Hand-over after the visit to a maker of drinking troughs for schools and parks.

They need a self-closing, push-button drinking bubbler with a mouthguard. Their present taps get left running, squirt when the mains pressure rises, and have chipped a few teeth. They would take 3,000 a year.

**Fitting.** It hangs on their G1/2 nipple (ISO 228), which stands out 12 to 14 mm and rises at 28 degrees to the level. A back nut locks the nipple at any turn. The jet must stand at least 100 mm out, measured level from where the nipple enters the tap. The niche leaves 160 mm along that direction, 95 mm across it and 120 mm in height.

**Water.** Drinking water at 150 to 500 kPa and up to 40 °C, with some grit. Everything wetted must be fit for drinking water. Use no more than 2 L/min.

**Use.**
- A child opens it with one hand, with 22 N at most wherever the button is pressed. It shuts when let go.
- The jet rises 100 to 200 mm above its outlet at any supply pressure. The plumber can lower it, but nobody may be able to unscrew the adjuster right out under pressure.
- Nothing hard lies within 10 mm of the top of the mouthguard, and spilt water drains away.

**Abuse.** Outdoors, in sun, some hundreds of presses a day. Allow 500 N down on the mouthguard, 200 N sideways on it at any height, and 200 N on the button.

**Upkeep.** Caretakers want to change worn seals with ordinary tools and the tap left on its nipple.

**Money and making.** It should cost no more than 90 dollars to make. The maker is a small tap manufacturer. Simple moulds and dies can be paid for, but not high-volume tooling. Hand finishing is the bottleneck, and assembly is by hand.

# The design

**What the brief asks of the tap**

Three load cases govern. Water at 500 kPa sets the button force. 500 N on the mouthguard's far edge bends the whole tap about its nipple. 200 N sideways on the guard tries to tip the nozzle out of its seat.

**Fitting a valve and a jet into the niche**

1. *The valve lies crosswise, between nipple and jet.* Valve and button are 72 mm long from the barrel's back to the cap. Placed in line beyond the jet, they would need 100 + 10 (half the riser) + 72 = 182 mm, and the niche has 160. Crosswise, the tap measures 141 x 82 x 107 mm. The jet stands 57 mm from the valve axis and 112 mm from the nipple's entry.

2. *One investment casting in 316 stainless.* A welded body needs at least three joints (neck, arm, riser), so 9,000 a year to weld and dress by hand. That loses on finishing time and on the cost aim. A wax die pays at this volume. Ceramic cores leave the waterways, including a 12.5 mm way in the 20.5 mm arm.

3. *The inlet carries the highest stress in the body.* At the thread relief the hexagon is 25 mm across flats and bored to 21.3 mm, a wall of 1.85 mm. Taken as a round tube, its section modulus is 726 mm³. The lever from the guard's edge is 127 mm: 500 x 127 / 726 = 88 MPa, against roughly 200 MPa proof for cast 316.

**Shutting without help, opening with a child's hand**

4. *The water helps to shut the valve.* A stem draws a rubber washer onto the housing's inner end, with supply pressure behind it. If the water pushed the washer off its seat instead, a tired spring would let the tap run. A pilot-operated diaphragm would need less force, but its bleed hole is the first thing that grit blocks.

5. *A small seat.* The lip's crest is 4.6 mm across: 0.5 MPa x 16.6 mm² = 8.3 N. The spring adds 9.5 N and the greased stem seal an estimated 1.8 N, so 19.6 N in all. A 6 mm crest would take 14.1 N from the water and bring the total to 25 N. The 2.3 mm stem waist in the 3.8 mm seat bore still leaves 7.2 mm², as much as a 3 mm hole.

6. *The button stops on the housing, not on the spring.* After 3 mm its floor meets the sleeve's end. The spring is then 9 mm long and solid at about 5.6 mm. The 200 N push goes through the sleeve into the barrel.

7. *A brass housing, chromed.* Stem, button and body are stainless, and stainless sliding or screwing on stainless tends to gall. The housing is turned from lead-free CW724R. The nozzle and the flow screw do screw into stainless, so their threads are greased. The housing comes out of the barrel's front as a unit, so the valve seals can be changed with the tap on its nipple if the niche is open in front of the button.

**Holding the jet steady**

8. *A bought 1.5 L/min regulator.* With only a throttle, jet height follows pressure: 100 mm at 150 kPa becomes 333 mm at 500 kPa. The regulator also brings a strainer, and its 5 mm rubber rim is the inlet gasket. The rim's face lies 11 mm inside the socket, so a 12 mm nipple squeezes it by 1 mm, or 20%. The relief behind the thread lets the nipple get that far.

9. *A captive screw lowers the jet.* It crosses a 3 mm port in six turns (3 mm). A pin beside its neck stops it from backing out, and the regulator covers the pin.

10. *The nozzle's narrowest part is its key socket, 14.4 mm².* 25,000 mm³/s / 14.4 = 1.74 m/s, which rises about 150 mm. The 4.8 mm bore carried right through would give 1.38 m/s and 97 mm, just short.

**Keeping teeth off metal**

11. *A silicone guard, 47 mm across, clamped under the nozzle's 20 mm head.* Its rim stands 10.9 mm above the nozzle. Three notches drain it.

**How each piece is made**

- Body: investment cast, machined at four ports, satin-finished and passivated. Junctions are blended, and the chamber behind the seat has a domed end so that metal can feed the barrel's wall.
- Mouthguard: compression moulded, parted at its widest line and under the lobes' tips.
- Nozzle, button, stem, cap, flow screw and seat cup: turned from 316 bar. Nozzle and button are broached; stem, cap and screw are milled.
- Housing: turned from brass, with seat, seals, thread and sleeve in one chucking.
- Seat washer: die-cut from EPDM sheet. Spring: coiled from 304 wire.
- Bought: O-rings, regulator, stop pin, E-clip, screw, nut and plain washers.

**Order of assembly**

1. Put the E-clip, spring washer, greased O-ring and spring on the stem.
2. Fit the housing's two O-rings and slide the stem in from the front.
3. Press the seat washer into its cup, put both on the stem's tail and tighten the nut to 0.25 N m.
4. Screw the housing into the barrel.
5. Put the cap's O-ring in the button, fit the button on the stem's hexagon, then the washer and screw with low-strength threadlocker. Snap in the cap.
6. Fit the flow screw with its O-ring, the stop pin and the regulator.
7. Set the guard on the flange and screw the nozzle, with its O-ring, down through it.
8. Test for leaks, flow and return.

**Check against the brief**

- Niche and reach: met, 141 x 82 x 107 mm in 160 x 95 x 120 mm, and 112 mm against 100 mm.
- Nipple: met. One of 14 mm seals at the same depth and leaves 2 mm showing.
- Button force: missed. With a greased stem seal the middle takes 19.6 N, but the very rim about 1 N too much. If the seal runs dry, the middle takes an estimated 2 to 4 N too much. A PTFE lip seal must replace the stem's O-ring, at some cost, and a softer spring be chosen from its measured drag. PTFE won't stretch into the stem's groove, so the seal must sit in the housing, held in by the spring. The seal's size, its seat in the housing and the spring's force have still to be worked out.
- Self-closing: to be tested with the new seal and spring. The O-ring, when dry, may drag an estimated 6 to 8 N against the spring's 9.5 N. Its 11% squeeze can fall to about 4% at the cord's tolerance with the stem to one side.
- Flow: met by the regulator's rating, 1.5 L/min against 2 L/min.
- Jet height: about 150 mm by sum; to be tested, since a hexagonal socket forms the jet.
- Adjuster: captive, as the pin overlaps its thread by 1.4 mm. What screwdriver torque the pin bears must be worked out. The screw acts mostly in its last turn and a half.
- Hard parts: met, 10.9 mm against 10 mm. Drainage: met, through the notches.
- 500 N down: met for the body by hand sum, 88 MPa. To be tested for guard and nozzle: at the guard's edge it pulls about 550 N through the nozzle's thread neck (19.3 mm², 28 MPa before bending). A 15 mm head would overlap the guard's hole by only 1.75 mm and put 7.6 MPa on the silicone, about what tears it, so the head is 20 mm across (550 / 210 = 2.6 MPa on average). It is 2 mm thick, as a load on one side would bend a 1 mm head.
- 200 N sideways: to be tested. At the guard's top it puts about 1.9 kN, or 100 MPa, into that neck, and more if the shoulder lifts. The tightening that keeps it down must be worked out, and the neck thickened if it can't bear both. It also turns the tap on its nipple with 200 N x 32 mm = 6.4 N m, and 500 N down on the guard's side edge does so with 500 N x cos 28° x 23.5 mm = 10.4 N m. Only the tightened thread and gasket resist that. Rubber clamps too softly, so the plumber bonds the thread with a sealant approved for drinking water, which makes the tap harder to take off. The bond has still to be shown to hold 10.4 N m, and must be renewed whenever the tap comes off.
- 200 N on the button: met, about 3.4 MPa on the housing's shoulder, or 14 MPa with the push at the rim; the brass yields above 200 MPa.
- Drinking water: to be tested. Its 40 °C is met, as EPDM bears over 100 °C. CW617N would bring about 2% lead into a tap that children drink from, so every housing is of lead-free CW724R, which costs more.
- Grit: the 60 mesh strainer stops grains over about 0.25 mm; how the seat bears finer ones is to be tested. Cleaning the strainer means taking the tap off. Is that acceptable?
- Seal changes on the nipple: met for the nozzle. For the valve, the button needs 26 mm to come off, and 95 - 82 leaves 13 mm. Is the niche open on that side? Missed for the inlet gasket and for the flow screw's O-ring, since the pin that holds the screw comes out only through the inlet. The gasket seals the nipple itself, so any tap must come off for it. Would you accept that for both?
- Life outdoors: to be tested. The button turns freely, which rubs the seat washer. If that wears it out, the stem must be keyed against turning.
- Cost: not costed. Tools, pieces, hand finishing and assembly must be priced against the 90 dollars before release. The single casting, the bought regulator and the standard small parts serve it.
- Casting: the hexagon is thick and fed through a thinner neck, so the first castings are to be sectioned there.

The model that follows doesn't have the lighter button's seal and spring yet. They must come before its release. So must your answers on the niche, the strainer, the gasket and the flow screw's O-ring, since a no would change the body or the valve.

design.py (build123d, millimetres) builds the pieces and their assembly, and ends with product, the parts list, where each made piece names the folder of its shop programs. Its other words: bodies: what moves as one, the first standing still; joins: how the copies of a body hold; joints: a tree, each at 0 in the pose drawn; holds_by: the pair that keeps a setting, or hand, or load; stops: copies that meet at the end of a range; springs: their two ends; order: each copy with the way it comes from, and how far; show: about six seconds of the product at work; stands: false if it is held, hung or bolted down; mounted: what a wall, door or bench holds; yearly: how many are made in a year; spec: the ratings, loads, sizes and flows of such a product.

FILE: design.py
"""Self-closing push-button drinking bubbler with a silicone mouthguard."""
from math import cos, radians, sin

from build123d import *


# Body: its origin is where the arm's axis meets the valve's; it hangs on the supply nipple
BARREL_D, BARREL_FRONT, BARREL_BACK, EDGE_R = 38, 23, 13.5, 0.6
ARM_D, ARM_L, BLEND_R = 20.5, 68, 2.5
RISER_D, RISER_X, RISER_H, FLANGE_D, FLANGE_T = 20, 57, 21, 28.5, 1.6
INLET_ANGLE, INLET_L, COLLAR_D = 28, 62.5, 24.5
NECK_D, NECK_L, NECK_R, SHOULDER_R = 20, 25.5, 1, 3
HEX_AF, HEX_FROM, HEX_TO, HEX_CORNER_D, HEX_TURN, HEX_R, HEX_CHAMFER = 25, 34.5, 57, 29, 30, 2, 1.2
SOCKET_D, SOCKET_PITCH, SOCKET_DRILL = 20.955, 25.4 / 14, 19  # G1/2 female to ISO 228
SOCKET_THREAD_L, SOCKET_L = 9.5, 16  # a nipple 12 to 14 long squeezes the regulator's rim on the flat floor
SOCKET_RELIEF_D, SOCKET_RELIEF_W = 21.3, 4  # the thread runs out here, so the nipple's end passes on to the rim
MOUTH_D, MOUTH_L, SEAL_D, SEAL_TO = 21.6, 3, 14, 1  # bores for the housing's two O-rings
GALLERY_D, GALLERY_FROM, GALLERY_TO = 31, 8, 13.5  # cored ring round the housing
CHAMBER_D, CHAMBER_BACK, DOME_R = 13, 10, 6  # cored room behind the seat; its domed end leaves a thick way from the feeder to the barrel's wall
WAY_D, WAY_FROM, WAY_TO, LINK_D, LINK_X, CORE_R = 12.5, 9, 64, 5.5, 12.5, 2  # cored waterway in the arm
FEED_D, FEED_OFF, FEED_L = 7, 3.5, 35  # cored waterway in the neck
PORT_D, PORT_OFF = 3, 5  # drilled port that the flow screw throttles; it opens inside the regulator's rim
LEAD, CHAMFER, FINE_CHAMFER, RELIEF_W = 0.4, 0.6, 0.3, 1.5  # lead-ins and thread reliefs

# Bought washer regulator with strainer: it holds 1.5 L/min from 1.5 to 5 bar, and its rubber rim is the inlet's gasket
REGULATOR_D, REGULATOR_T, REGULATOR_BORE, HOLLOW_D, HOLLOW_L = 19.2, 5, 4, 14, 1.5  # 0.2 tight in the socket
STRAINER_D, STRAINER_H = 12, 3

# O-rings as bore and cord; fixed ones are squeezed 20%, the cap's 13% and the stem's 11%, but they are drawn round
HOUSING_RING, NOSE_RING, STEM_RING = (18, 2), (11, 1.5), (3.5, 1.5)
FLOW_RING, NOZZLE_RING, CAP_RING = (6.5, 1.5), (9, 1.5), (13, 1.5)
GROOVE_W, GROOVE_DEPTH, STEM_GROOVE_DEPTH, PLAY = 2, 1.2, 1.34, 0.06

# Button and cap; the rim stays RIM_GAP off the barrel when the button is right in
BUTTON_D, BUTTON_RIM_D, BUTTON_L, BUTTON_R, STROKE, RIM_GAP = 33, 28.5, 30, 6, 3, 1
BUTTON_WEB, BUTTON_PLAY = 2.5, 0.2
DRIVE_AF, DRIVE_PILOT, DRIVE_L = 5, 5.1, 2.3  # this hexagon centres the button on the stem, and holds the stem for its screw and nut
CAP_D, CAP_PROUD, CAP_EDGE = 14, 1.2, 0.25
PRY_W, PRY_DEPTH, PRY_H = 1.5, 1, 0.6  # one notch takes a small screwdriver, and vents the cap
CAP_SEAT_L, CAP_PLAY, CAP_HOLLOW_D, CAP_HOLLOW_L, CLAMP_T = 4, 0.1, 9.5, 3, 1
CAP_GROOVE_D, CAP_GROOVE_W, CAP_GROOVE_AT = 15.9, 2.2, 2  # the button holds the O-ring that the cap snaps through
CAP_NECK_D, CAP_NECK_W, CAP_LEAD, CAP_LEAD_L = 13.3, 1.5, 0.5, 1
BUTTON_BORE_L = BUTTON_L - CAP_SEAT_L - BUTTON_WEB

# Valve housing: its origin is the shoulder that seats on the barrel
SLEEVE_D, SLEEVE_L, FLATS_AF, FLATS_L, VENTS_AF = 24, BUTTON_BORE_L + RIM_GAP, 21, 9, 23.4
HOUSING_M, HOUSING_PITCH, HOUSING_THREAD_TO, HOUSING_RELIEF_D = 20, 1, 10, 18.4  # a gland thread: six turns engage
NOSE_TO, NOSE_GROOVE_AT, CROSS_D, CROSS_AT = 20.5, 18.5, 3, 12.5
SEAT_D, LIP_H, LIP_D, LIP_R = 3.8, 0.9, 5.4, 0.35  # water at 5 bar holds the washer on the crest of this round lip with 8.3 N
GUIDE_D, GUIDE_TO, GUIDE_DRILL, GUIDE_DRILL_TO, POCKET_D, SPRING_AT = 6.2, 14.5, 6, 18, 12.8, 4
SEAT_AT = NOSE_TO + LIP_H

# Seat washer and its cup: the washer's origin is its back face, the cup's is the washer's sealing face
SEAT_WASHER_D, SEAT_WASHER_BORE, SEAT_WASHER_T = 9.5, 3.2, 2  # stretched 12% over the spigot, which seals its bore
SEAT_BITE = 0.2  # how far the lip sinks into the washer at 5 bar; it is less at lower pressure
SEAT_CUP_D, SEAT_CUP_FLOOR, SEAT_CUP_HOLE = 11.2, 1.5, 2.6
SEAT_CUP_MOUTH, SEAT_CUP_RIM = 8.5, 0.5  # the rim keeps the washer in; it meets the housing 0.2 past the bite, and takes a pull on the button

# Stem: its origin is level with the seat washer's face
STEM_M, STEM_PITCH, STEM_TAP_L, TAIL_M, TAIL_PITCH, TAIL_L, TAIL_THREAD_AT = 3, 0.5, 8, 2.5, 0.45, 7.5, 3
SPIGOT_D, SPIGOT_OVER, CONE_TO = 3.6, 0.5, 1.8  # the nut clamps the cup on the spigot, whose cone leads it back into the seat
WAIST_D, WAIST_L, STEM_GROOVE_AT = 2.3, 13, 18
CLIP_D, CLIP_T, CLIP_GROOVE_W, WASHER_T = 5, 0.7, 0.75, 1.6
SPRING_D, SPRING_WIRE, SPRING_COILS, SPRING_L, SPRING_FREE = 11, 0.8, 5, 12, 26  # 9.5 N shut, 11.5 N open
STEM_BASE = SEAT_AT - SEAT_BITE
STEM_L = STEM_BASE + SLEEVE_L + STROKE + DRIVE_L
CLIP_AT = STEM_BASE + SPRING_AT + SPRING_L + WASHER_T

# Flow screw: its origin is the top of its head. Flush with the hexagon's flat it is wide open; turned in, it lowers the jet
FLOW_AT, FLOW_BORE_D, FLOW_PLAY, FLOW_CROWN_D, FLOW_CROWN_H = 40.5, 9, 0.1, 5, 0.4
SLOT_W, SLOT_L, SLOT_ANGLE = 1.6, 1.7, 115
FLOW_HEAD_L, FLOW_GROOVE_AT, FLOW_NECK_D = 5.2, 3.4, 4
FLOW_M, FLOW_PITCH, FLOW_TAP_L, FLOW_HOLE_L = 7, 0.5, 20, 21
PIN_D, PIN_L, PIN_AT, PIN_PROUD, PIN_PLAY = 2, 12, 10, 1, 0.1  # a pin across its neck keeps it captive, and the regulator keeps the pin
FLOW_L, FLOW_NECK_TO = HEX_AF / 2 + PORT_OFF - PORT_D / 2, PIN_AT + PIN_D / 2
FLOW_RECESS_L = FLOW_HEAD_L + PORT_D  # its head seats when its end has crossed the port

# Mouthguard: its origin is the middle of its foot
GUARD_D, GUARD_H, GUARD_FOOT_D, GUARD_WIDEST, GUARD_BELLY = 47, 46, 25.5, 27, (20.8, 12.5)
RIM_D, RIM_BORE_D, RIM_R, CUP_D, CUP_H = 44.5, 34.5, 2, 29, 24
PAD_D, FLOOR_D, FLOOR_H = 20, 42, 33
SEAM_R, LOBE_SEAM_D, LOBE_SEAM_H, LOBE_SEAM_ARC = 0.25, 45.4, 42, 60
NOTCHES, NOTCH_W, NOTCH_H, NOTCH_DRAFT, NOTCH_R, LOBE_R = 3, 17, 29.5, 4, 1.5, 3.5
BOSS_D, BOSS_H = 14, 0.6  # the nozzle's head presses it flat
GUARD_TURN = -4  # the nozzle clamps it at any angle

# Nozzle: its origin is the shoulder that seats in the riser
NOZZLE_HEAD_D, NOZZLE_HEAD_T, NOZZLE_CROWN, JET_D, JET_L = 20, 2, 0.4, 6.2, 3
SHANK_D, SHANK_IN, SHANK_GROOVE_AT, GUARD_SQUEEZE = 11.5, 6, 2.5, 0.3
NOZZLE_M, NOZZLE_PITCH, NOZZLE_THREAD_L, NOZZLE_RELIEF_D, NOZZLE_BORE_D = 8, 0.75, 10.5, 6.9, 4.8
KEY_AF, KEY_PILOT, KEY_L = 4.05, 4.15, 6  # socket for a 4 mm hexagon key
NOZZLE_NECK = SHANK_IN + FLOOR_H - GUARD_SQUEEZE
NOZZLE_H = NOZZLE_NECK + NOZZLE_HEAD_T + NOZZLE_CROWN

# The limbs of the body; z points out of each
ARM = Plane(Rot(0, -90, 0))
VALVE = Plane.XZ
RISER = Plane((-RISER_X, 0, 0))
INLET = Plane(Rot(0, 90 + INLET_ANGLE, 0))
FLOW = Plane(INLET.location * Pos(0, 0, FLOW_AT) * Rot(0, 0, -HEX_TURN) * Rot(90, 0, 0) * Pos(0, 0, HEX_AF / 2))
AWAY = Vector(sin(radians(HEX_TURN)), cos(radians(HEX_TURN)))  # across the inlet, away from the flow screw's head
PIN_PLACE = AWAY * (PIN_AT - HEX_AF / 2) + AWAY.cross(Vector(0, 0, 1)) * ((FLOW_NECK_D + PIN_D) / 2 + PIN_PLAY)
AXIS_H = INLET_L * sin(radians(INLET_ANGLE)) + COLLAR_D / 2 * cos(radians(INLET_ANGLE))
UP, DOWN = (Align.CENTER, Align.CENTER, Align.MIN), (Align.CENTER, Align.CENTER, Align.MAX)


def rims(part, d, z):
    """The circular edges of diameter d at height z."""
    return [e for e in part.edges().filter_by(GeomType.CIRCLE) if abs(2 * e.radius - d) < 1e-3 and abs(e.arc_center.Z - z) < 1e-3]


def groove(bottom_d, z, width=GROOVE_W):
    """Cuts a ring groove, centred at height z, into the piece being built."""
    with Locations((0, 0, z - width / 2)):
        add(make_ring(bottom_d, bottom_d + 10, width), mode=Mode.SUBTRACT)


def make_ring(bore, outside, height):
    with BuildPart() as ring:
        Cylinder(outside / 2, height, align=UP)
        Hole(bore / 2)
    return ring.part


def inlet_hexagon(stock):
    with BuildPart() as inlet:
        with BuildSketch(Plane.XZ) as profile:
            with BuildLine():
                shoulder = TangentArc((HEX_CORNER_D / 2, HEX_FROM), (NECK_D / 2, NECK_L), tangent=(-0.15, -1))
                Polyline(shoulder @ 1, (NECK_D / 2, 0), (0, 0), (0, INLET_L), (COLLAR_D / 2, INLET_L), (COLLAR_D / 2, HEX_TO), (HEX_CORNER_D / 2, HEX_TO - HEX_CHAMFER), shoulder @ 0)
            make_face()
            fillet(profile.vertices().sort_by_distance(shoulder @ 1)[0], SHOULDER_R)
            fillet(profile.vertices().group_by(Axis.Y)[-1].sort_by(Axis.X)[-1], EDGE_R)
        revolve(axis=Axis.Z)
        with BuildSketch() as hexagon:
            RegularPolygon(HEX_AF / 2, 6, major_radius=False, rotation=HEX_TURN)
            fillet(hexagon.vertices(), HEX_R)
        extrude(amount=INLET_L, mode=Mode.INTERSECT)
        if stock:
            extrude(inlet.faces().sort_by(Axis.Z)[-1], stock)
    return inlet.part


def body_outside(stock=0):
    """Barrel, arm, riser and inlet, blended into one; stock is left on the faces of three ports."""
    with BuildPart() as body:
        with BuildSketch(VALVE.offset(-BARREL_BACK)):
            Circle(BARREL_D / 2)
        extrude(amount=BARREL_BACK + BARREL_FRONT)
        fillet(body.edges().filter_by(GeomType.CIRCLE), EDGE_R)
        if stock:
            extrude(body.faces().sort_by(Axis.Y)[0], stock)
        for plane, d, length, blend in (
            (ARM, ARM_D, ARM_L + 2 * BLEND_R, BLEND_R),
            (RISER, RISER_D, RISER_H, BLEND_R),
            (INLET, NECK_D, NECK_L, NECK_R),
        ):
            with BuildSketch(plane):
                Circle(d / 2)
            extrude(amount=length)
            fillet(body.edges(Select.NEW), blend)
        split(bisect_by=Plane.YZ.offset(-ARM_L))
        fillet(body.faces().sort_by(Axis.X)[0].edges(), EDGE_R)
        with BuildSketch(RISER.offset(RISER_H - FLANGE_T)):
            Circle(FLANGE_D / 2)
        extrude(amount=FLANGE_T + stock)
        fillet(rims(body, RISER_D, RISER_H - FLANGE_T), EDGE_R)
        add(INLET * inlet_hexagon(stock))
    return body.part


def waterways():
    """The rooms that the ceramic core leaves in the casting."""
    with BuildPart() as core:
        for plane, centre, d, length, end_r in (
            (VALVE.offset(GALLERY_FROM), (0, 0), GALLERY_D, GALLERY_TO - GALLERY_FROM, CORE_R),
            (VALVE.offset(-CHAMBER_BACK), (0, 0), CHAMBER_D, CHAMBER_BACK + GALLERY_TO + DOME_R, DOME_R),
            (ARM.offset(WAY_FROM), (0, 0), WAY_D, WAY_TO - WAY_FROM, CORE_R),
            (VALVE, (-LINK_X, 0), LINK_D, GALLERY_TO - CORE_R, CORE_R),
            (INLET, AWAY * FEED_OFF, FEED_D, FEED_L, CORE_R),
        ):
            with BuildPart(mode=Mode.PRIVATE) as room:
                with BuildSketch(plane), Locations(centre):
                    Circle(d / 2)
                extrude(amount=length)
                fillet(room.edges().filter_by(GeomType.CIRCLE), end_r)
            add(room.part)
    return core.part


def make_body():
    with BuildPart() as body:
        add(body_outside())
        add(waterways(), mode=Mode.SUBTRACT)
        with Locations(VALVE.offset(BARREL_FRONT)):
            CounterSinkHole(MOUTH_D / 2, MOUTH_D / 2 + LEAD, MOUTH_L, 60)
            Hole(HOUSING_M / 2, BARREL_FRONT - GALLERY_TO + CORE_R)
        with Locations(VALVE.offset(GALLERY_FROM)):
            CounterSinkHole(SEAL_D / 2, SEAL_D / 2 + LEAD, GALLERY_FROM - SEAL_TO, 60)
        with Locations(RISER.offset(RISER_H)):
            CounterSinkHole(SHANK_D / 2, SHANK_D / 2 + LEAD, SHANK_IN, 60)
            Hole(NOZZLE_M / 2, RISER_H)
        with Locations(INLET.offset(INLET_L)):
            CounterSinkHole(SOCKET_D / 2, SOCKET_D / 2 + LEAD / 2, SOCKET_THREAD_L, 90)
            Hole(SOCKET_DRILL / 2, SOCKET_L)
            with Locations(PIN_PLACE):
                Hole((PIN_D + PIN_PLAY) / 2, SOCKET_L + PIN_L - PIN_PROUD)
            with Locations(AWAY * PORT_OFF):
                Hole(PORT_D / 2, INLET_L - FEED_L + 2 * CORE_R)
            with Locations((0, 0, -SOCKET_THREAD_L)):
                Cylinder(SOCKET_RELIEF_D / 2, SOCKET_RELIEF_W, align=DOWN, mode=Mode.SUBTRACT)
        with Locations(FLOW):
            CounterSinkHole(FLOW_BORE_D / 2, FLOW_BORE_D / 2 + LEAD, FLOW_RECESS_L, 60)
            Hole(FLOW_M / 2, FLOW_TAP_L)
            Hole((FLOW_M - FLOW_PITCH) / 2, FLOW_HOLE_L)
    return body.part


def make_mouthguard():
    with BuildPart() as guard:
        with BuildSketch(Plane.YZ) as profile:
            with BuildLine():
                bowl = ThreePointArc((GUARD_FOOT_D / 2, 0), GUARD_BELLY, (GUARD_D / 2, GUARD_WIDEST))
                wall = TangentArc(bowl @ 1, (RIM_D / 2, GUARD_H), tangent=(0, 1))
                Polyline(wall @ 1, (RIM_BORE_D / 2, GUARD_H), (CUP_D / 2, CUP_H), (0, CUP_H), (0, 0), bowl @ 0)
            make_face()
            fillet(profile.vertices().group_by(Axis.Y)[0].sort_by(Axis.X)[-1], NOTCH_R)
        revolve(axis=Axis.Z)
        # Three drain notches part the rim into lobes
        with BuildSketch(Plane.XZ) as gap:
            with Locations((0, NOTCH_H)):
                Trapezoid(NOTCH_W, GUARD_H / 2, 90 + NOTCH_DRAFT, align=(Align.CENTER, Align.MIN))
            fillet(gap.vertices().group_by(Axis.Y)[0], NOTCH_R)
        notch = extrude(amount=GUARD_D, mode=Mode.PRIVATE)
        with PolarLocations(0, NOTCHES):
            add(notch, mode=Mode.SUBTRACT)
        fillet(guard.edges().group_by(Axis.Z)[-1].filter_by(GeomType.LINE), LOBE_R)
        fillet(guard.edges().group_by(Axis.Z)[-1].filter_by(GeomType.CIRCLE), RIM_R)
        # The raised floor falls from the nozzle's pad to the notches
        with BuildSketch(Plane.YZ):
            with BuildLine():
                dome = TangentArc((PAD_D / 2, FLOOR_H), (FLOOR_D / 2, NOTCH_H - 0.5), tangent=(1, 0))
                Polyline(dome @ 1, (FLOOR_D / 2, CUP_H - 1), (0, CUP_H - 1), (0, FLOOR_H), dome @ 0)
            make_face()
        revolve(axis=Axis.Z)
        with Locations((0, 0, GUARD_WIDEST)):  # seam of the mould
            Torus((GUARD_D - SEAM_R) / 2, SEAM_R, rotation=(0, 0, 90))
        with BuildSketch(Plane.YZ.rotated((0, 0, -LOBE_SEAM_ARC / 2))), Locations(((LOBE_SEAM_D - SEAM_R) / 2, LOBE_SEAM_H)):
            Circle(SEAM_R)
        seam = revolve(axis=Axis.Z, revolution_arc=LOBE_SEAM_ARC, mode=Mode.PRIVATE)
        with PolarLocations(0, NOTCHES):  # seam under each lobe's tip
            add(seam)
        Cylinder(BOSS_D / 2, FLOOR_H + BOSS_H, align=UP)
        Hole(SHANK_D / 2)
    return guard.part


def make_nozzle():
    with BuildPart() as nozzle:
        Cylinder((SHANK_D - PLAY) / 2, NOZZLE_NECK, align=UP)
        Cylinder(NOZZLE_M / 2, NOZZLE_THREAD_L, align=DOWN)
        chamfer(rims(nozzle, SHANK_D - PLAY, 0), FINE_CHAMFER)
        chamfer(rims(nozzle, NOZZLE_M, -NOZZLE_THREAD_L), CHAMFER)
        with Locations((0, 0, NOZZLE_NECK)):
            Cylinder(NOZZLE_HEAD_D / 2, NOZZLE_HEAD_T, align=UP)
        with Locations((0, 0, NOZZLE_NECK + NOZZLE_HEAD_T)):
            Cone(NOZZLE_HEAD_D / 2, JET_D / 2 + LEAD, NOZZLE_CROWN, align=UP)
        groove(SHANK_D - 2 * GROOVE_DEPTH, SHANK_GROOVE_AT)
        groove(NOZZLE_RELIEF_D, -RELIEF_W / 2, RELIEF_W)
        with Locations((0, 0, NOZZLE_H)):
            CounterSinkHole(JET_D / 2, JET_D / 2 + FINE_CHAMFER, JET_L, 90)
            Hole(KEY_PILOT / 2)
        with BuildSketch(Plane.XY.offset(NOZZLE_H)):
            RegularPolygon(KEY_AF / 2, 6, major_radius=False)
        extrude(amount=-JET_L - KEY_L, mode=Mode.SUBTRACT)
        with Locations((0, 0, NOZZLE_H - JET_L - KEY_L)):
            Cylinder(NOZZLE_BORE_D / 2, NOZZLE_H + NOZZLE_THREAD_L, align=DOWN, mode=Mode.SUBTRACT)
    return nozzle.part


def make_valve_housing():
    with BuildPart() as housing:
        Cylinder(SLEEVE_D / 2, SLEEVE_L, align=UP)
        Cylinder(HOUSING_M / 2, HOUSING_THREAD_TO, align=DOWN)
        Cylinder((SEAL_D - PLAY) / 2, NOSE_TO, align=DOWN)
        Cylinder(LIP_D / 2, SEAT_AT, align=DOWN)
        chamfer(rims(housing, SLEEVE_D, SLEEVE_L) + rims(housing, HOUSING_M, -HOUSING_THREAD_TO) + rims(housing, SEAL_D - PLAY, -NOSE_TO), CHAMFER)
        groove(HOUSING_RELIEF_D, -MOUTH_L / 2, MOUTH_L)
        groove(SEAL_D - 2 * GROOVE_DEPTH, -NOSE_GROOVE_AT)
        Hole(SEAT_D / 2)
        fillet(rims(housing, LIP_D, -SEAT_AT) + rims(housing, SEAT_D, -SEAT_AT), LIP_R)
        with Locations((0, 0, SPRING_AT)):
            Cylinder(POCKET_D / 2, SLEEVE_L, align=UP, mode=Mode.SUBTRACT)
            CounterSinkHole(GUIDE_D / 2, GUIDE_D / 2 + LEAD, SPRING_AT + GUIDE_TO, 60)
            Hole(GUIDE_DRILL / 2, SPRING_AT + GUIDE_DRILL_TO)
        with Locations((0, 0, -CROSS_AT)):
            Cylinder(CROSS_D / 2, SEAL_D, rotation=(0, 90, 0), mode=Mode.SUBTRACT)
        # Spanner flats; they run on as shallow vents, which drain the button and keep coarse grit out
        for across, length in ((FLATS_AF, FLATS_L), (VENTS_AF, BUTTON_BORE_L)):
            with BuildSketch(Plane.XY.offset(SLEEVE_L)):
                Circle(SLEEVE_D)
                Rectangle(across, 2 * SLEEVE_D, mode=Mode.SUBTRACT)
            extrude(amount=-length, mode=Mode.SUBTRACT)
    return housing.part

def make_stem():
    with BuildPart() as stem:
        Cylinder(TAIL_M / 2, TAIL_L, align=DOWN)
        Cylinder(WAIST_D / 2, WAIST_L, align=UP)
        with Locations((0, 0, SPIGOT_OVER)):
            Cylinder(SPIGOT_D / 2, SPIGOT_OVER + SEAT_WASHER_T, align=DOWN)
            Cone(SPIGOT_D / 2, WAIST_D / 2, CONE_TO - SPIGOT_OVER, align=UP)
        with Locations((0, 0, WAIST_L)):
            Cylinder((GUIDE_D - PLAY) / 2, STEM_L - WAIST_L, align=UP)
        chamfer(rims(stem, GUIDE_D - PLAY, WAIST_L) + rims(stem, TAIL_M, -TAIL_L), FINE_CHAMFER)
        groove(GUIDE_D - 2 * STEM_GROOVE_DEPTH, STEM_GROOVE_AT)
        groove(CLIP_D, CLIP_AT + CLIP_GROOVE_W / 2, CLIP_GROOVE_W)
        with BuildSketch(Plane.XY.offset(STEM_L)):
            Circle(GUIDE_D)
            RegularPolygon((DRIVE_AF - PLAY) / 2, 6, major_radius=False, mode=Mode.SUBTRACT)
        extrude(amount=-DRIVE_L, mode=Mode.SUBTRACT)
        with Locations((0, 0, STEM_L)):
            Hole(STEM_M / 2, STEM_TAP_L)
            Hole((STEM_M - STEM_PITCH) / 2, STEM_TAP_L + 3 * STEM_PITCH)
    return stem.part

def make_button():
    with BuildPart() as button:
        Cone(BUTTON_RIM_D / 2, BUTTON_D / 2, BUTTON_L, align=UP)
        fillet(rims(button, BUTTON_D, BUTTON_L), BUTTON_R)
        Hole((SLEEVE_D + BUTTON_PLAY) / 2, BUTTON_BORE_L)  # its floor is the stop of the stroke
        with Locations((0, 0, BUTTON_L)):
            CounterBoreHole(DRIVE_PILOT / 2, CAP_D / 2, CAP_SEAT_L)
        with Locations((0, 0, BUTTON_L - CAP_SEAT_L + CAP_GROOVE_AT)):
            Cylinder(CAP_GROOVE_D / 2, CAP_GROOVE_W, mode=Mode.SUBTRACT)
        with BuildSketch():
            RegularPolygon(DRIVE_AF / 2, 6, major_radius=False)
        extrude(amount=BUTTON_L, mode=Mode.SUBTRACT)
        chamfer(rims(button, BUTTON_RIM_D, 0) + rims(button, SLEEVE_D + BUTTON_PLAY, 0) + rims(button, CAP_D, BUTTON_L), CAP_EDGE)
    return button.part


def make_button_cap():
    with BuildPart() as cap:
        Cylinder((CAP_D - CAP_PLAY) / 2, CAP_SEAT_L + CAP_PROUD, align=UP)
        chamfer(cap.edges().sort_by(Axis.Z)[-1], CAP_EDGE)
        chamfer(rims(cap, CAP_D - CAP_PLAY, 0), CAP_LEAD, CAP_LEAD_L, reference=cap.faces().sort_by(Axis.Z)[0])
        groove(CAP_NECK_D, CAP_GROOVE_AT, CAP_NECK_W)
        Cylinder(CAP_HOLLOW_D / 2, CAP_HOLLOW_L, align=UP, mode=Mode.SUBTRACT)
        with BuildSketch(), Locations((0, CAP_D / 2)):
            SlotOverall(2 * PRY_DEPTH, PRY_W, rotation=90)
        extrude(amount=CAP_SEAT_L + PRY_H, mode=Mode.SUBTRACT)
    return cap.part


def make_flow_screw():
    with BuildPart() as screw:
        Cylinder((FLOW_BORE_D - 2 * FLOW_PLAY) / 2, FLOW_HEAD_L, align=DOWN)
        chamfer(screw.edges().sort_by(Axis.Z)[-1], FLOW_CROWN_H, (FLOW_BORE_D - FLOW_CROWN_D) / 2 - FLOW_PLAY, reference=screw.faces().filter_by(GeomType.CYLINDER)[0])
        with Locations((0, 0, -FLOW_L)):
            Cylinder(FLOW_M / 2, FLOW_L - FLOW_HEAD_L, align=UP)
        chamfer(rims(screw, FLOW_M, -FLOW_L), FINE_CHAMFER)
        groove(FLOW_BORE_D - 2 * GROOVE_DEPTH, -FLOW_GROOVE_AT)
        groove(FLOW_NECK_D, -(FLOW_HEAD_L + FLOW_NECK_TO) / 2, FLOW_NECK_TO - FLOW_HEAD_L)
        Box(FLOW_BORE_D, SLOT_W, SLOT_L, align=DOWN, mode=Mode.SUBTRACT)
    return screw.part


def make_seat_washer():
    return make_ring(SEAT_WASHER_BORE, SEAT_WASHER_D, SEAT_WASHER_T)


def make_seat_cup():
    with BuildPart() as cup:
        with Locations((0, 0, SEAT_CUP_RIM)):
            Cylinder(SEAT_CUP_D / 2, SEAT_CUP_RIM + SEAT_WASHER_T + SEAT_CUP_FLOOR, align=DOWN)
            CounterBoreHole(SEAT_CUP_HOLE / 2, SEAT_CUP_MOUTH / 2, SEAT_CUP_RIM)
        Cylinder(SEAT_WASHER_D / 2, SEAT_WASHER_T, align=DOWN, mode=Mode.SUBTRACT)
    return cup.part


def make_spring():
    return make_ring(SPRING_D - 2 * SPRING_WIRE, SPRING_D, SPRING_L)


def make_o_ring(bore, cord):
    with BuildPart() as ring:
        Torus((bore + cord) / 2, cord / 2)
    return ring.part


def make_e_clip():
    """DIN 6799, size 5."""
    with BuildPart() as clip:
        with BuildSketch():
            Circle(5.5)
            Circle(CLIP_D / 2, mode=Mode.SUBTRACT)
            Rectangle(6, 4.1, align=(Align.MIN, Align.CENTER), mode=Mode.SUBTRACT)
        extrude(amount=CLIP_T)
    return clip.part


def make_lock_nut():
    """ISO 10511, M2.5."""
    with BuildPart() as nut:
        with BuildSketch():
            RegularPolygon(2.5, 6, major_radius=False)
        extrude(amount=2)
        Cylinder(2.35, 2.75, align=UP)
        Hole(TAIL_M / 2)
    return nut.part


def make_stop_pin():
    """ISO 2338."""
    with BuildPart() as pin:
        Cylinder(PIN_D / 2, PIN_L, align=UP)
    return pin.part


def make_regulator():
    with BuildPart() as regulator:
        Cylinder(REGULATOR_D / 2, REGULATOR_T, align=UP)
        with Locations((0, 0, REGULATOR_T)):
            Cone(STRAINER_D / 2, STRAINER_D / 2 - STRAINER_H, STRAINER_H, align=UP)
        Cylinder(HOLLOW_D / 2, HOLLOW_L, align=UP, mode=Mode.SUBTRACT)
        Hole(REGULATOR_BORE / 2)
    return regulator.part


def make_button_screw():
    """ISO 7380, M3 x 8."""
    with BuildPart() as screw:
        Cylinder(2.85, 1.65, align=UP)
        fillet(screw.edges().sort_by(Axis.Z)[-1], 1.4)
        Cylinder(STEM_M / 2, 8, align=DOWN)
        with BuildSketch(Plane.XY.offset(1.65)):
            RegularPolygon(1, 6, major_radius=False)
        extrude(amount=-1, mode=Mode.SUBTRACT)
    return screw.part


def on(port, z, turn=(0, 0, 0)):
    """The place at height z on the axis of one of the body's ports."""
    return Pos(0, 0, AXIS_H) * port.location * Location((0, 0, z), turn)


def point(port, z):
    return list(on(port, z).position)


STEM_AT = BARREL_FRONT - STEM_BASE
BUTTON_AT = BARREL_FRONT + RIM_GAP + STROKE
CAP_AT = BUTTON_AT + BUTTON_L - CAP_SEAT_L
NOZZLE_AT = RISER_H - SHANK_IN
FLOOR_AT = INLET_L - SOCKET_L
FLIP = (180, 0, 0)

if __name__ == "__main__":
    assembly = Compound(children=[
        Location((0, 0, AXIS_H)) * make_body(),  # Body-1
        on(RISER, RISER_H, (0, 0, GUARD_TURN)) * make_mouthguard(),  # Mouthguard-1
        on(RISER, NOZZLE_AT) * make_nozzle(),  # Nozzle-1
        on(RISER, NOZZLE_AT + SHANK_GROOVE_AT) * make_o_ring(*NOZZLE_RING),  # Nozzle O-ring-1
        on(VALVE, BARREL_FRONT) * make_valve_housing(),  # Valve housing-1
        on(VALVE, BARREL_FRONT - MOUTH_L / 2) * make_o_ring(*HOUSING_RING),  # Housing O-ring-1
        on(VALVE, BARREL_FRONT - NOSE_GROOVE_AT) * make_o_ring(*NOSE_RING),  # Nose O-ring-1
        on(VALVE, STEM_AT) * make_stem(),  # Stem-1
        on(VALVE, STEM_AT + STEM_GROOVE_AT) * make_o_ring(*STEM_RING),  # Stem O-ring-1
        on(VALVE, STEM_AT - SEAT_WASHER_T) * make_seat_washer(),  # Seat washer-1
        on(VALVE, STEM_AT) * make_seat_cup(),  # Seat cup-1
        on(VALVE, STEM_AT - SEAT_WASHER_T - SEAT_CUP_FLOOR, FLIP) * make_lock_nut(),  # Lock nut-1
        on(VALVE, BARREL_FRONT + SPRING_AT) * make_spring(),  # Return spring-1
        on(VALVE, STEM_AT + CLIP_AT - WASHER_T) * make_ring(6.4, 12, WASHER_T),  # Spring washer-1
        on(VALVE, STEM_AT + CLIP_AT) * make_e_clip(),  # E-clip-1
        on(VALVE, BUTTON_AT) * make_button(),  # Button-1
        on(VALVE, CAP_AT) * make_ring(3.2, 9, CLAMP_T),  # Button washer-1
        on(VALVE, CAP_AT + CLAMP_T) * make_button_screw(),  # Button screw-1
        on(VALVE, CAP_AT) * make_button_cap(),  # Button cap-1
        on(VALVE, CAP_AT + CAP_GROOVE_AT) * make_o_ring(*CAP_RING),  # Cap O-ring-1
        on(FLOW, 0, (0, 0, SLOT_ANGLE)) * make_flow_screw(),  # Flow screw-1
        on(FLOW, -FLOW_GROOVE_AT) * make_o_ring(*FLOW_RING),  # Flow screw O-ring-1
        on(INLET, FLOOR_AT + PIN_PROUD - PIN_L) * Pos(PIN_PLACE) * make_stop_pin(),  # Stop pin-1
        on(INLET, FLOOR_AT) * make_regulator(),  # Flow regulator-1
    ])


def metal(folder, *threads, material="stainless steel 316", finish="satin stainless steel"):
    listed = [{"male": male, "d": d, "pitch": pitch, "from": list(a), "to": list(b)} for male, d, pitch, a, b in threads]
    return {"folder": folder, "material": material, "finish": finish, "threads": listed}


def o_ring(size):
    return {"bought": "ORING {}x{}".format(*size), "material": "rubber EPDM", "finish": "black rubber"}


def a4(name):
    return {"bought": name, "material": "stainless steel 316", "finish": "stainless steel"}


def span(port, a, b):
    return port.offset(a).origin, port.offset(b).origin


OUT, IN, SCREW_OUT = list(VALVE.z_dir), list(-VALVE.z_dir), list(FLOW.z_dir)
SUPPLY = list(INLET.z_dir)
FLOW_SHUT = 360 * PORT_D / FLOW_PITCH  # degrees from the flow screw's outer stop to its inner one

product = {
    "name": "Push-button drinking bubbler",
    "yearly": 3000,
    "pieces": {
        "Body": metal(
            "body",
            (False, HOUSING_M, HOUSING_PITCH, *span(VALVE, BARREL_FRONT - MOUTH_L, GALLERY_TO)),
            (False, NOZZLE_M, NOZZLE_PITCH, *span(RISER, NOZZLE_AT, WAY_D / 2)),
            (False, FLOW_M, FLOW_PITCH, *span(FLOW, -FLOW_RECESS_L, -FLOW_TAP_L)),
            (False, SOCKET_D, SOCKET_PITCH, *span(INLET, INLET_L, INLET_L - SOCKET_THREAD_L))),
        "Mouthguard": {"folder": "mouthguard", "material": "silicone", "finish": "black rubber"},
        "Nozzle": metal("nozzle", (True, NOZZLE_M, NOZZLE_PITCH, *span(Plane.XY, -RELIEF_W, -NOZZLE_THREAD_L))),
        "Valve housing": metal("valve_housing", (True, HOUSING_M, HOUSING_PITCH, *span(Plane.XY, -MOUTH_L, -HOUSING_THREAD_TO)), material="brass CW724R", finish="chrome"),
        "Stem": metal("stem", (True, TAIL_M, TAIL_PITCH, *span(Plane.XY, -TAIL_THREAD_AT, -TAIL_L)), (False, STEM_M, STEM_PITCH, *span(Plane.XY, STEM_L, STEM_L - STEM_TAP_L))),
        "Button": metal("button"),
        "Button cap": metal("button_cap", finish="polished stainless steel"),
        "Flow screw": metal("flow_screw", (True, FLOW_M, FLOW_PITCH, *span(Plane.XY, -FLOW_NECK_TO, -FLOW_L))),
        "Seat washer": {"folder": "seat_washer", "material": "rubber EPDM", "finish": "black rubber"},  # drinking-water grade, 80 Shore A
        "Seat cup": metal("seat_cup"),
        "Return spring": {"folder": "return_spring", "material": "stainless steel 304", "finish": "stainless steel"},
        "Housing O-ring": o_ring(HOUSING_RING),
        "Nose O-ring": o_ring(NOSE_RING),
        "Stem O-ring": o_ring(STEM_RING),
        "Flow screw O-ring": o_ring(FLOW_RING),
        "Nozzle O-ring": o_ring(NOZZLE_RING),
        "Cap O-ring": o_ring(CAP_RING),
        "Button washer": a4("heavy washer DIN 7349 M3 A4, 3.2 x 9 x 1"),
        "Lock nut": a4("ISO10511 M2.5"),
        "Spring washer": a4("ISO7089 M6"),
        "E-clip": a4("DIN6799 5"),
        "Button screw": a4("ISO7380 M3x8"),
        "Stop pin": a4("ISO2338 2x12"),
        "Flow regulator": {"bought": "G1/2 washer flow regulator 1.5 L/min with 60 mesh strainer and EPDM sealing rim, 19.2 x 5", "material": "rubber EPDM", "finish": "black rubber", "grams": 1.5},
    },
    "bodies": {
        "tap": ["Body-1"],
        "plunger": ["Stem-1", "Stem O-ring-1", "Seat washer-1", "Seat cup-1", "Lock nut-1", "Spring washer-1", "E-clip-1", "Button-1", "Button washer-1", "Button screw-1", "Button cap-1", "Cap O-ring-1"],
        "throttle": ["Flow screw-1", "Flow screw O-ring-1"],
    },
    # "glue": low-strength threadlocker on the button screw
    "joins": [["Button cap-1", "Cap O-ring-1", "snap"], ["Button screw-1", "Stem-1", "glue"], ["Flow regulator-1", "Body-1", "press"]],
    "joints": [
        {"name": "press", "type": "turn-slide", "on": "tap", "moves": "plunger", "at": point(VALVE, BARREL_FRONT), "axis": IN, "range": [0, STROKE]},
        {"name": "jet height", "type": "screw", "on": "tap", "moves": "throttle", "at": point(FLOW, 0), "axis": list(-FLOW.z_dir), "pitch": FLOW_PITCH,
         "range": [0, FLOW_SHUT], "holds_by": ["Flow screw O-ring-1", "Body-1"]},
    ],
    "stops": [
        {"joint": "press.slide", "at": 0, "between": ["Seat washer-1", "Valve housing-1"]},
        {"joint": "press.slide", "at": STROKE, "between": ["Button-1", "Valve housing-1"]},
        {"joint": "jet height", "at": 0, "between": ["Flow screw-1", "Stop pin-1"]},
        {"joint": "jet height", "at": FLOW_SHUT, "between": ["Flow screw-1", "Body-1"]},
    ],
    "springs": [{"copy": "Return spring-1", "from": ["tap", point(VALVE, BARREL_FRONT + SPRING_AT)], "to": ["plunger", point(VALVE, BARREL_FRONT + SPRING_AT + SPRING_L)]}],
    "order": [
        {"put": ["Body-1"]},
        {"group": "plunger", "steps": [
            {"put": ["Stem-1"]},
            {"put": ["E-clip-1"], "from": [-1, 0, 0], "travel": 20},
            {"put": ["Spring washer-1"], "from": IN, "travel": 50},
            {"put": ["Stem O-ring-1"], "from": IN, "travel": 30},  # seals, guide, sleeve and the threads in the body get silicone grease
            {"put": ["Return spring-1"], "from": IN, "travel": 50}]},
        {"group": "poppet", "steps": [{"put": ["Seat cup-1"]}, {"put": ["Seat washer-1"], "from": OUT, "travel": 5}]},
        {"group": "valve", "steps": [
            {"put": ["Valve housing-1"]},
            {"put": ["Housing O-ring-1"], "from": IN, "travel": 25},
            {"put": ["Nose O-ring-1"], "from": IN, "travel": 10},
            {"put": ["@plunger"], "from": OUT, "travel": 60},
            {"put": ["@poppet"], "from": IN, "travel": 12},
            {"put": ["Lock nut-1"], "from": IN, "travel": 10}]},  # 0.25 N m, against a socket on the stem's hexagon
        {"put": ["@valve"], "from": OUT, "travel": 45},
        {"group": "knob", "steps": [{"put": ["Button-1"]}, {"put": ["Cap O-ring-1"], "from": OUT, "travel": 6}]},
        {"put": ["@knob"], "from": OUT, "travel": 30},
        {"put": ["Button washer-1"], "from": OUT, "travel": 10},
        {"put": ["Button screw-1"], "from": OUT, "travel": 15},  # 0.6 N m, with the button held
        {"put": ["Button cap-1"], "from": OUT, "travel": 10},
        {"group": "throttle", "steps": [{"put": ["Flow screw-1"]}, {"put": ["Flow screw O-ring-1"], "from": list(-FLOW.z_dir), "travel": 18}]},
        {"put": ["@throttle"], "from": SCREW_OUT, "travel": 22},
        {"put": ["Stop pin-1"], "from": SUPPLY, "travel": 30},
        {"put": ["Flow regulator-1"], "from": SUPPLY, "travel": 20},
        {"put": ["Mouthguard-1"], "from": [0, 0, 1], "travel": 15},
        {"group": "jet", "steps": [{"put": ["Nozzle-1"]}, {"put": ["Nozzle O-ring-1"], "from": [0, 0, -1], "travel": 16}]},
        {"put": ["@jet"], "from": [0, 0, 1], "travel": 65},
    ],
    "show": [
        {"move": {"press.slide": STROKE}, "seconds": 1},
        {"move": {"jet height": FLOW_SHUT}, "seconds": 1.5},
        {"move": {"jet height": 0}, "seconds": 1.5},
        {"move": {"press.slide": 0}, "seconds": 0.5},
        {"move": {"press.slide": STROKE}, "seconds": 1},
        {"move": {"press.slide": 0}, "seconds": 0.5},
    ],
    "stands": False,
    "mounted": ["Body-1"],
    "spec": {
        "mates": [["Body-1", "G1/2"]],
        "work": [{"drive": "press.slide", "by": "finger", "out": "press.slide", "travel": STROKE, "newtons": 12}],
        "loads": [{"in": "Body-1", "bar": 5}, {"joint": "press.slide", "newtons": 200},
                  {"on": "Nozzle-1", "newtons": 200, "way": IN, "at": point(RISER, RISER_H + GUARD_WIDEST)},
                  {"on": "Body-1", "newtons": 500, "way": [0, 0, -1], "at": point(RISER, RISER_H)}],
        "flows": [{"of": "water", "bar": 5, "in": point(INLET, FLOOR_AT + REGULATOR_T), "out": point(RISER, NOZZLE_AT + NOZZLE_H - JET_L - KEY_L - 2),
                   "open": {"press.slide": STROKE}, "shut": {"press.slide": 0}, "bore": PORT_D}],
    },
}
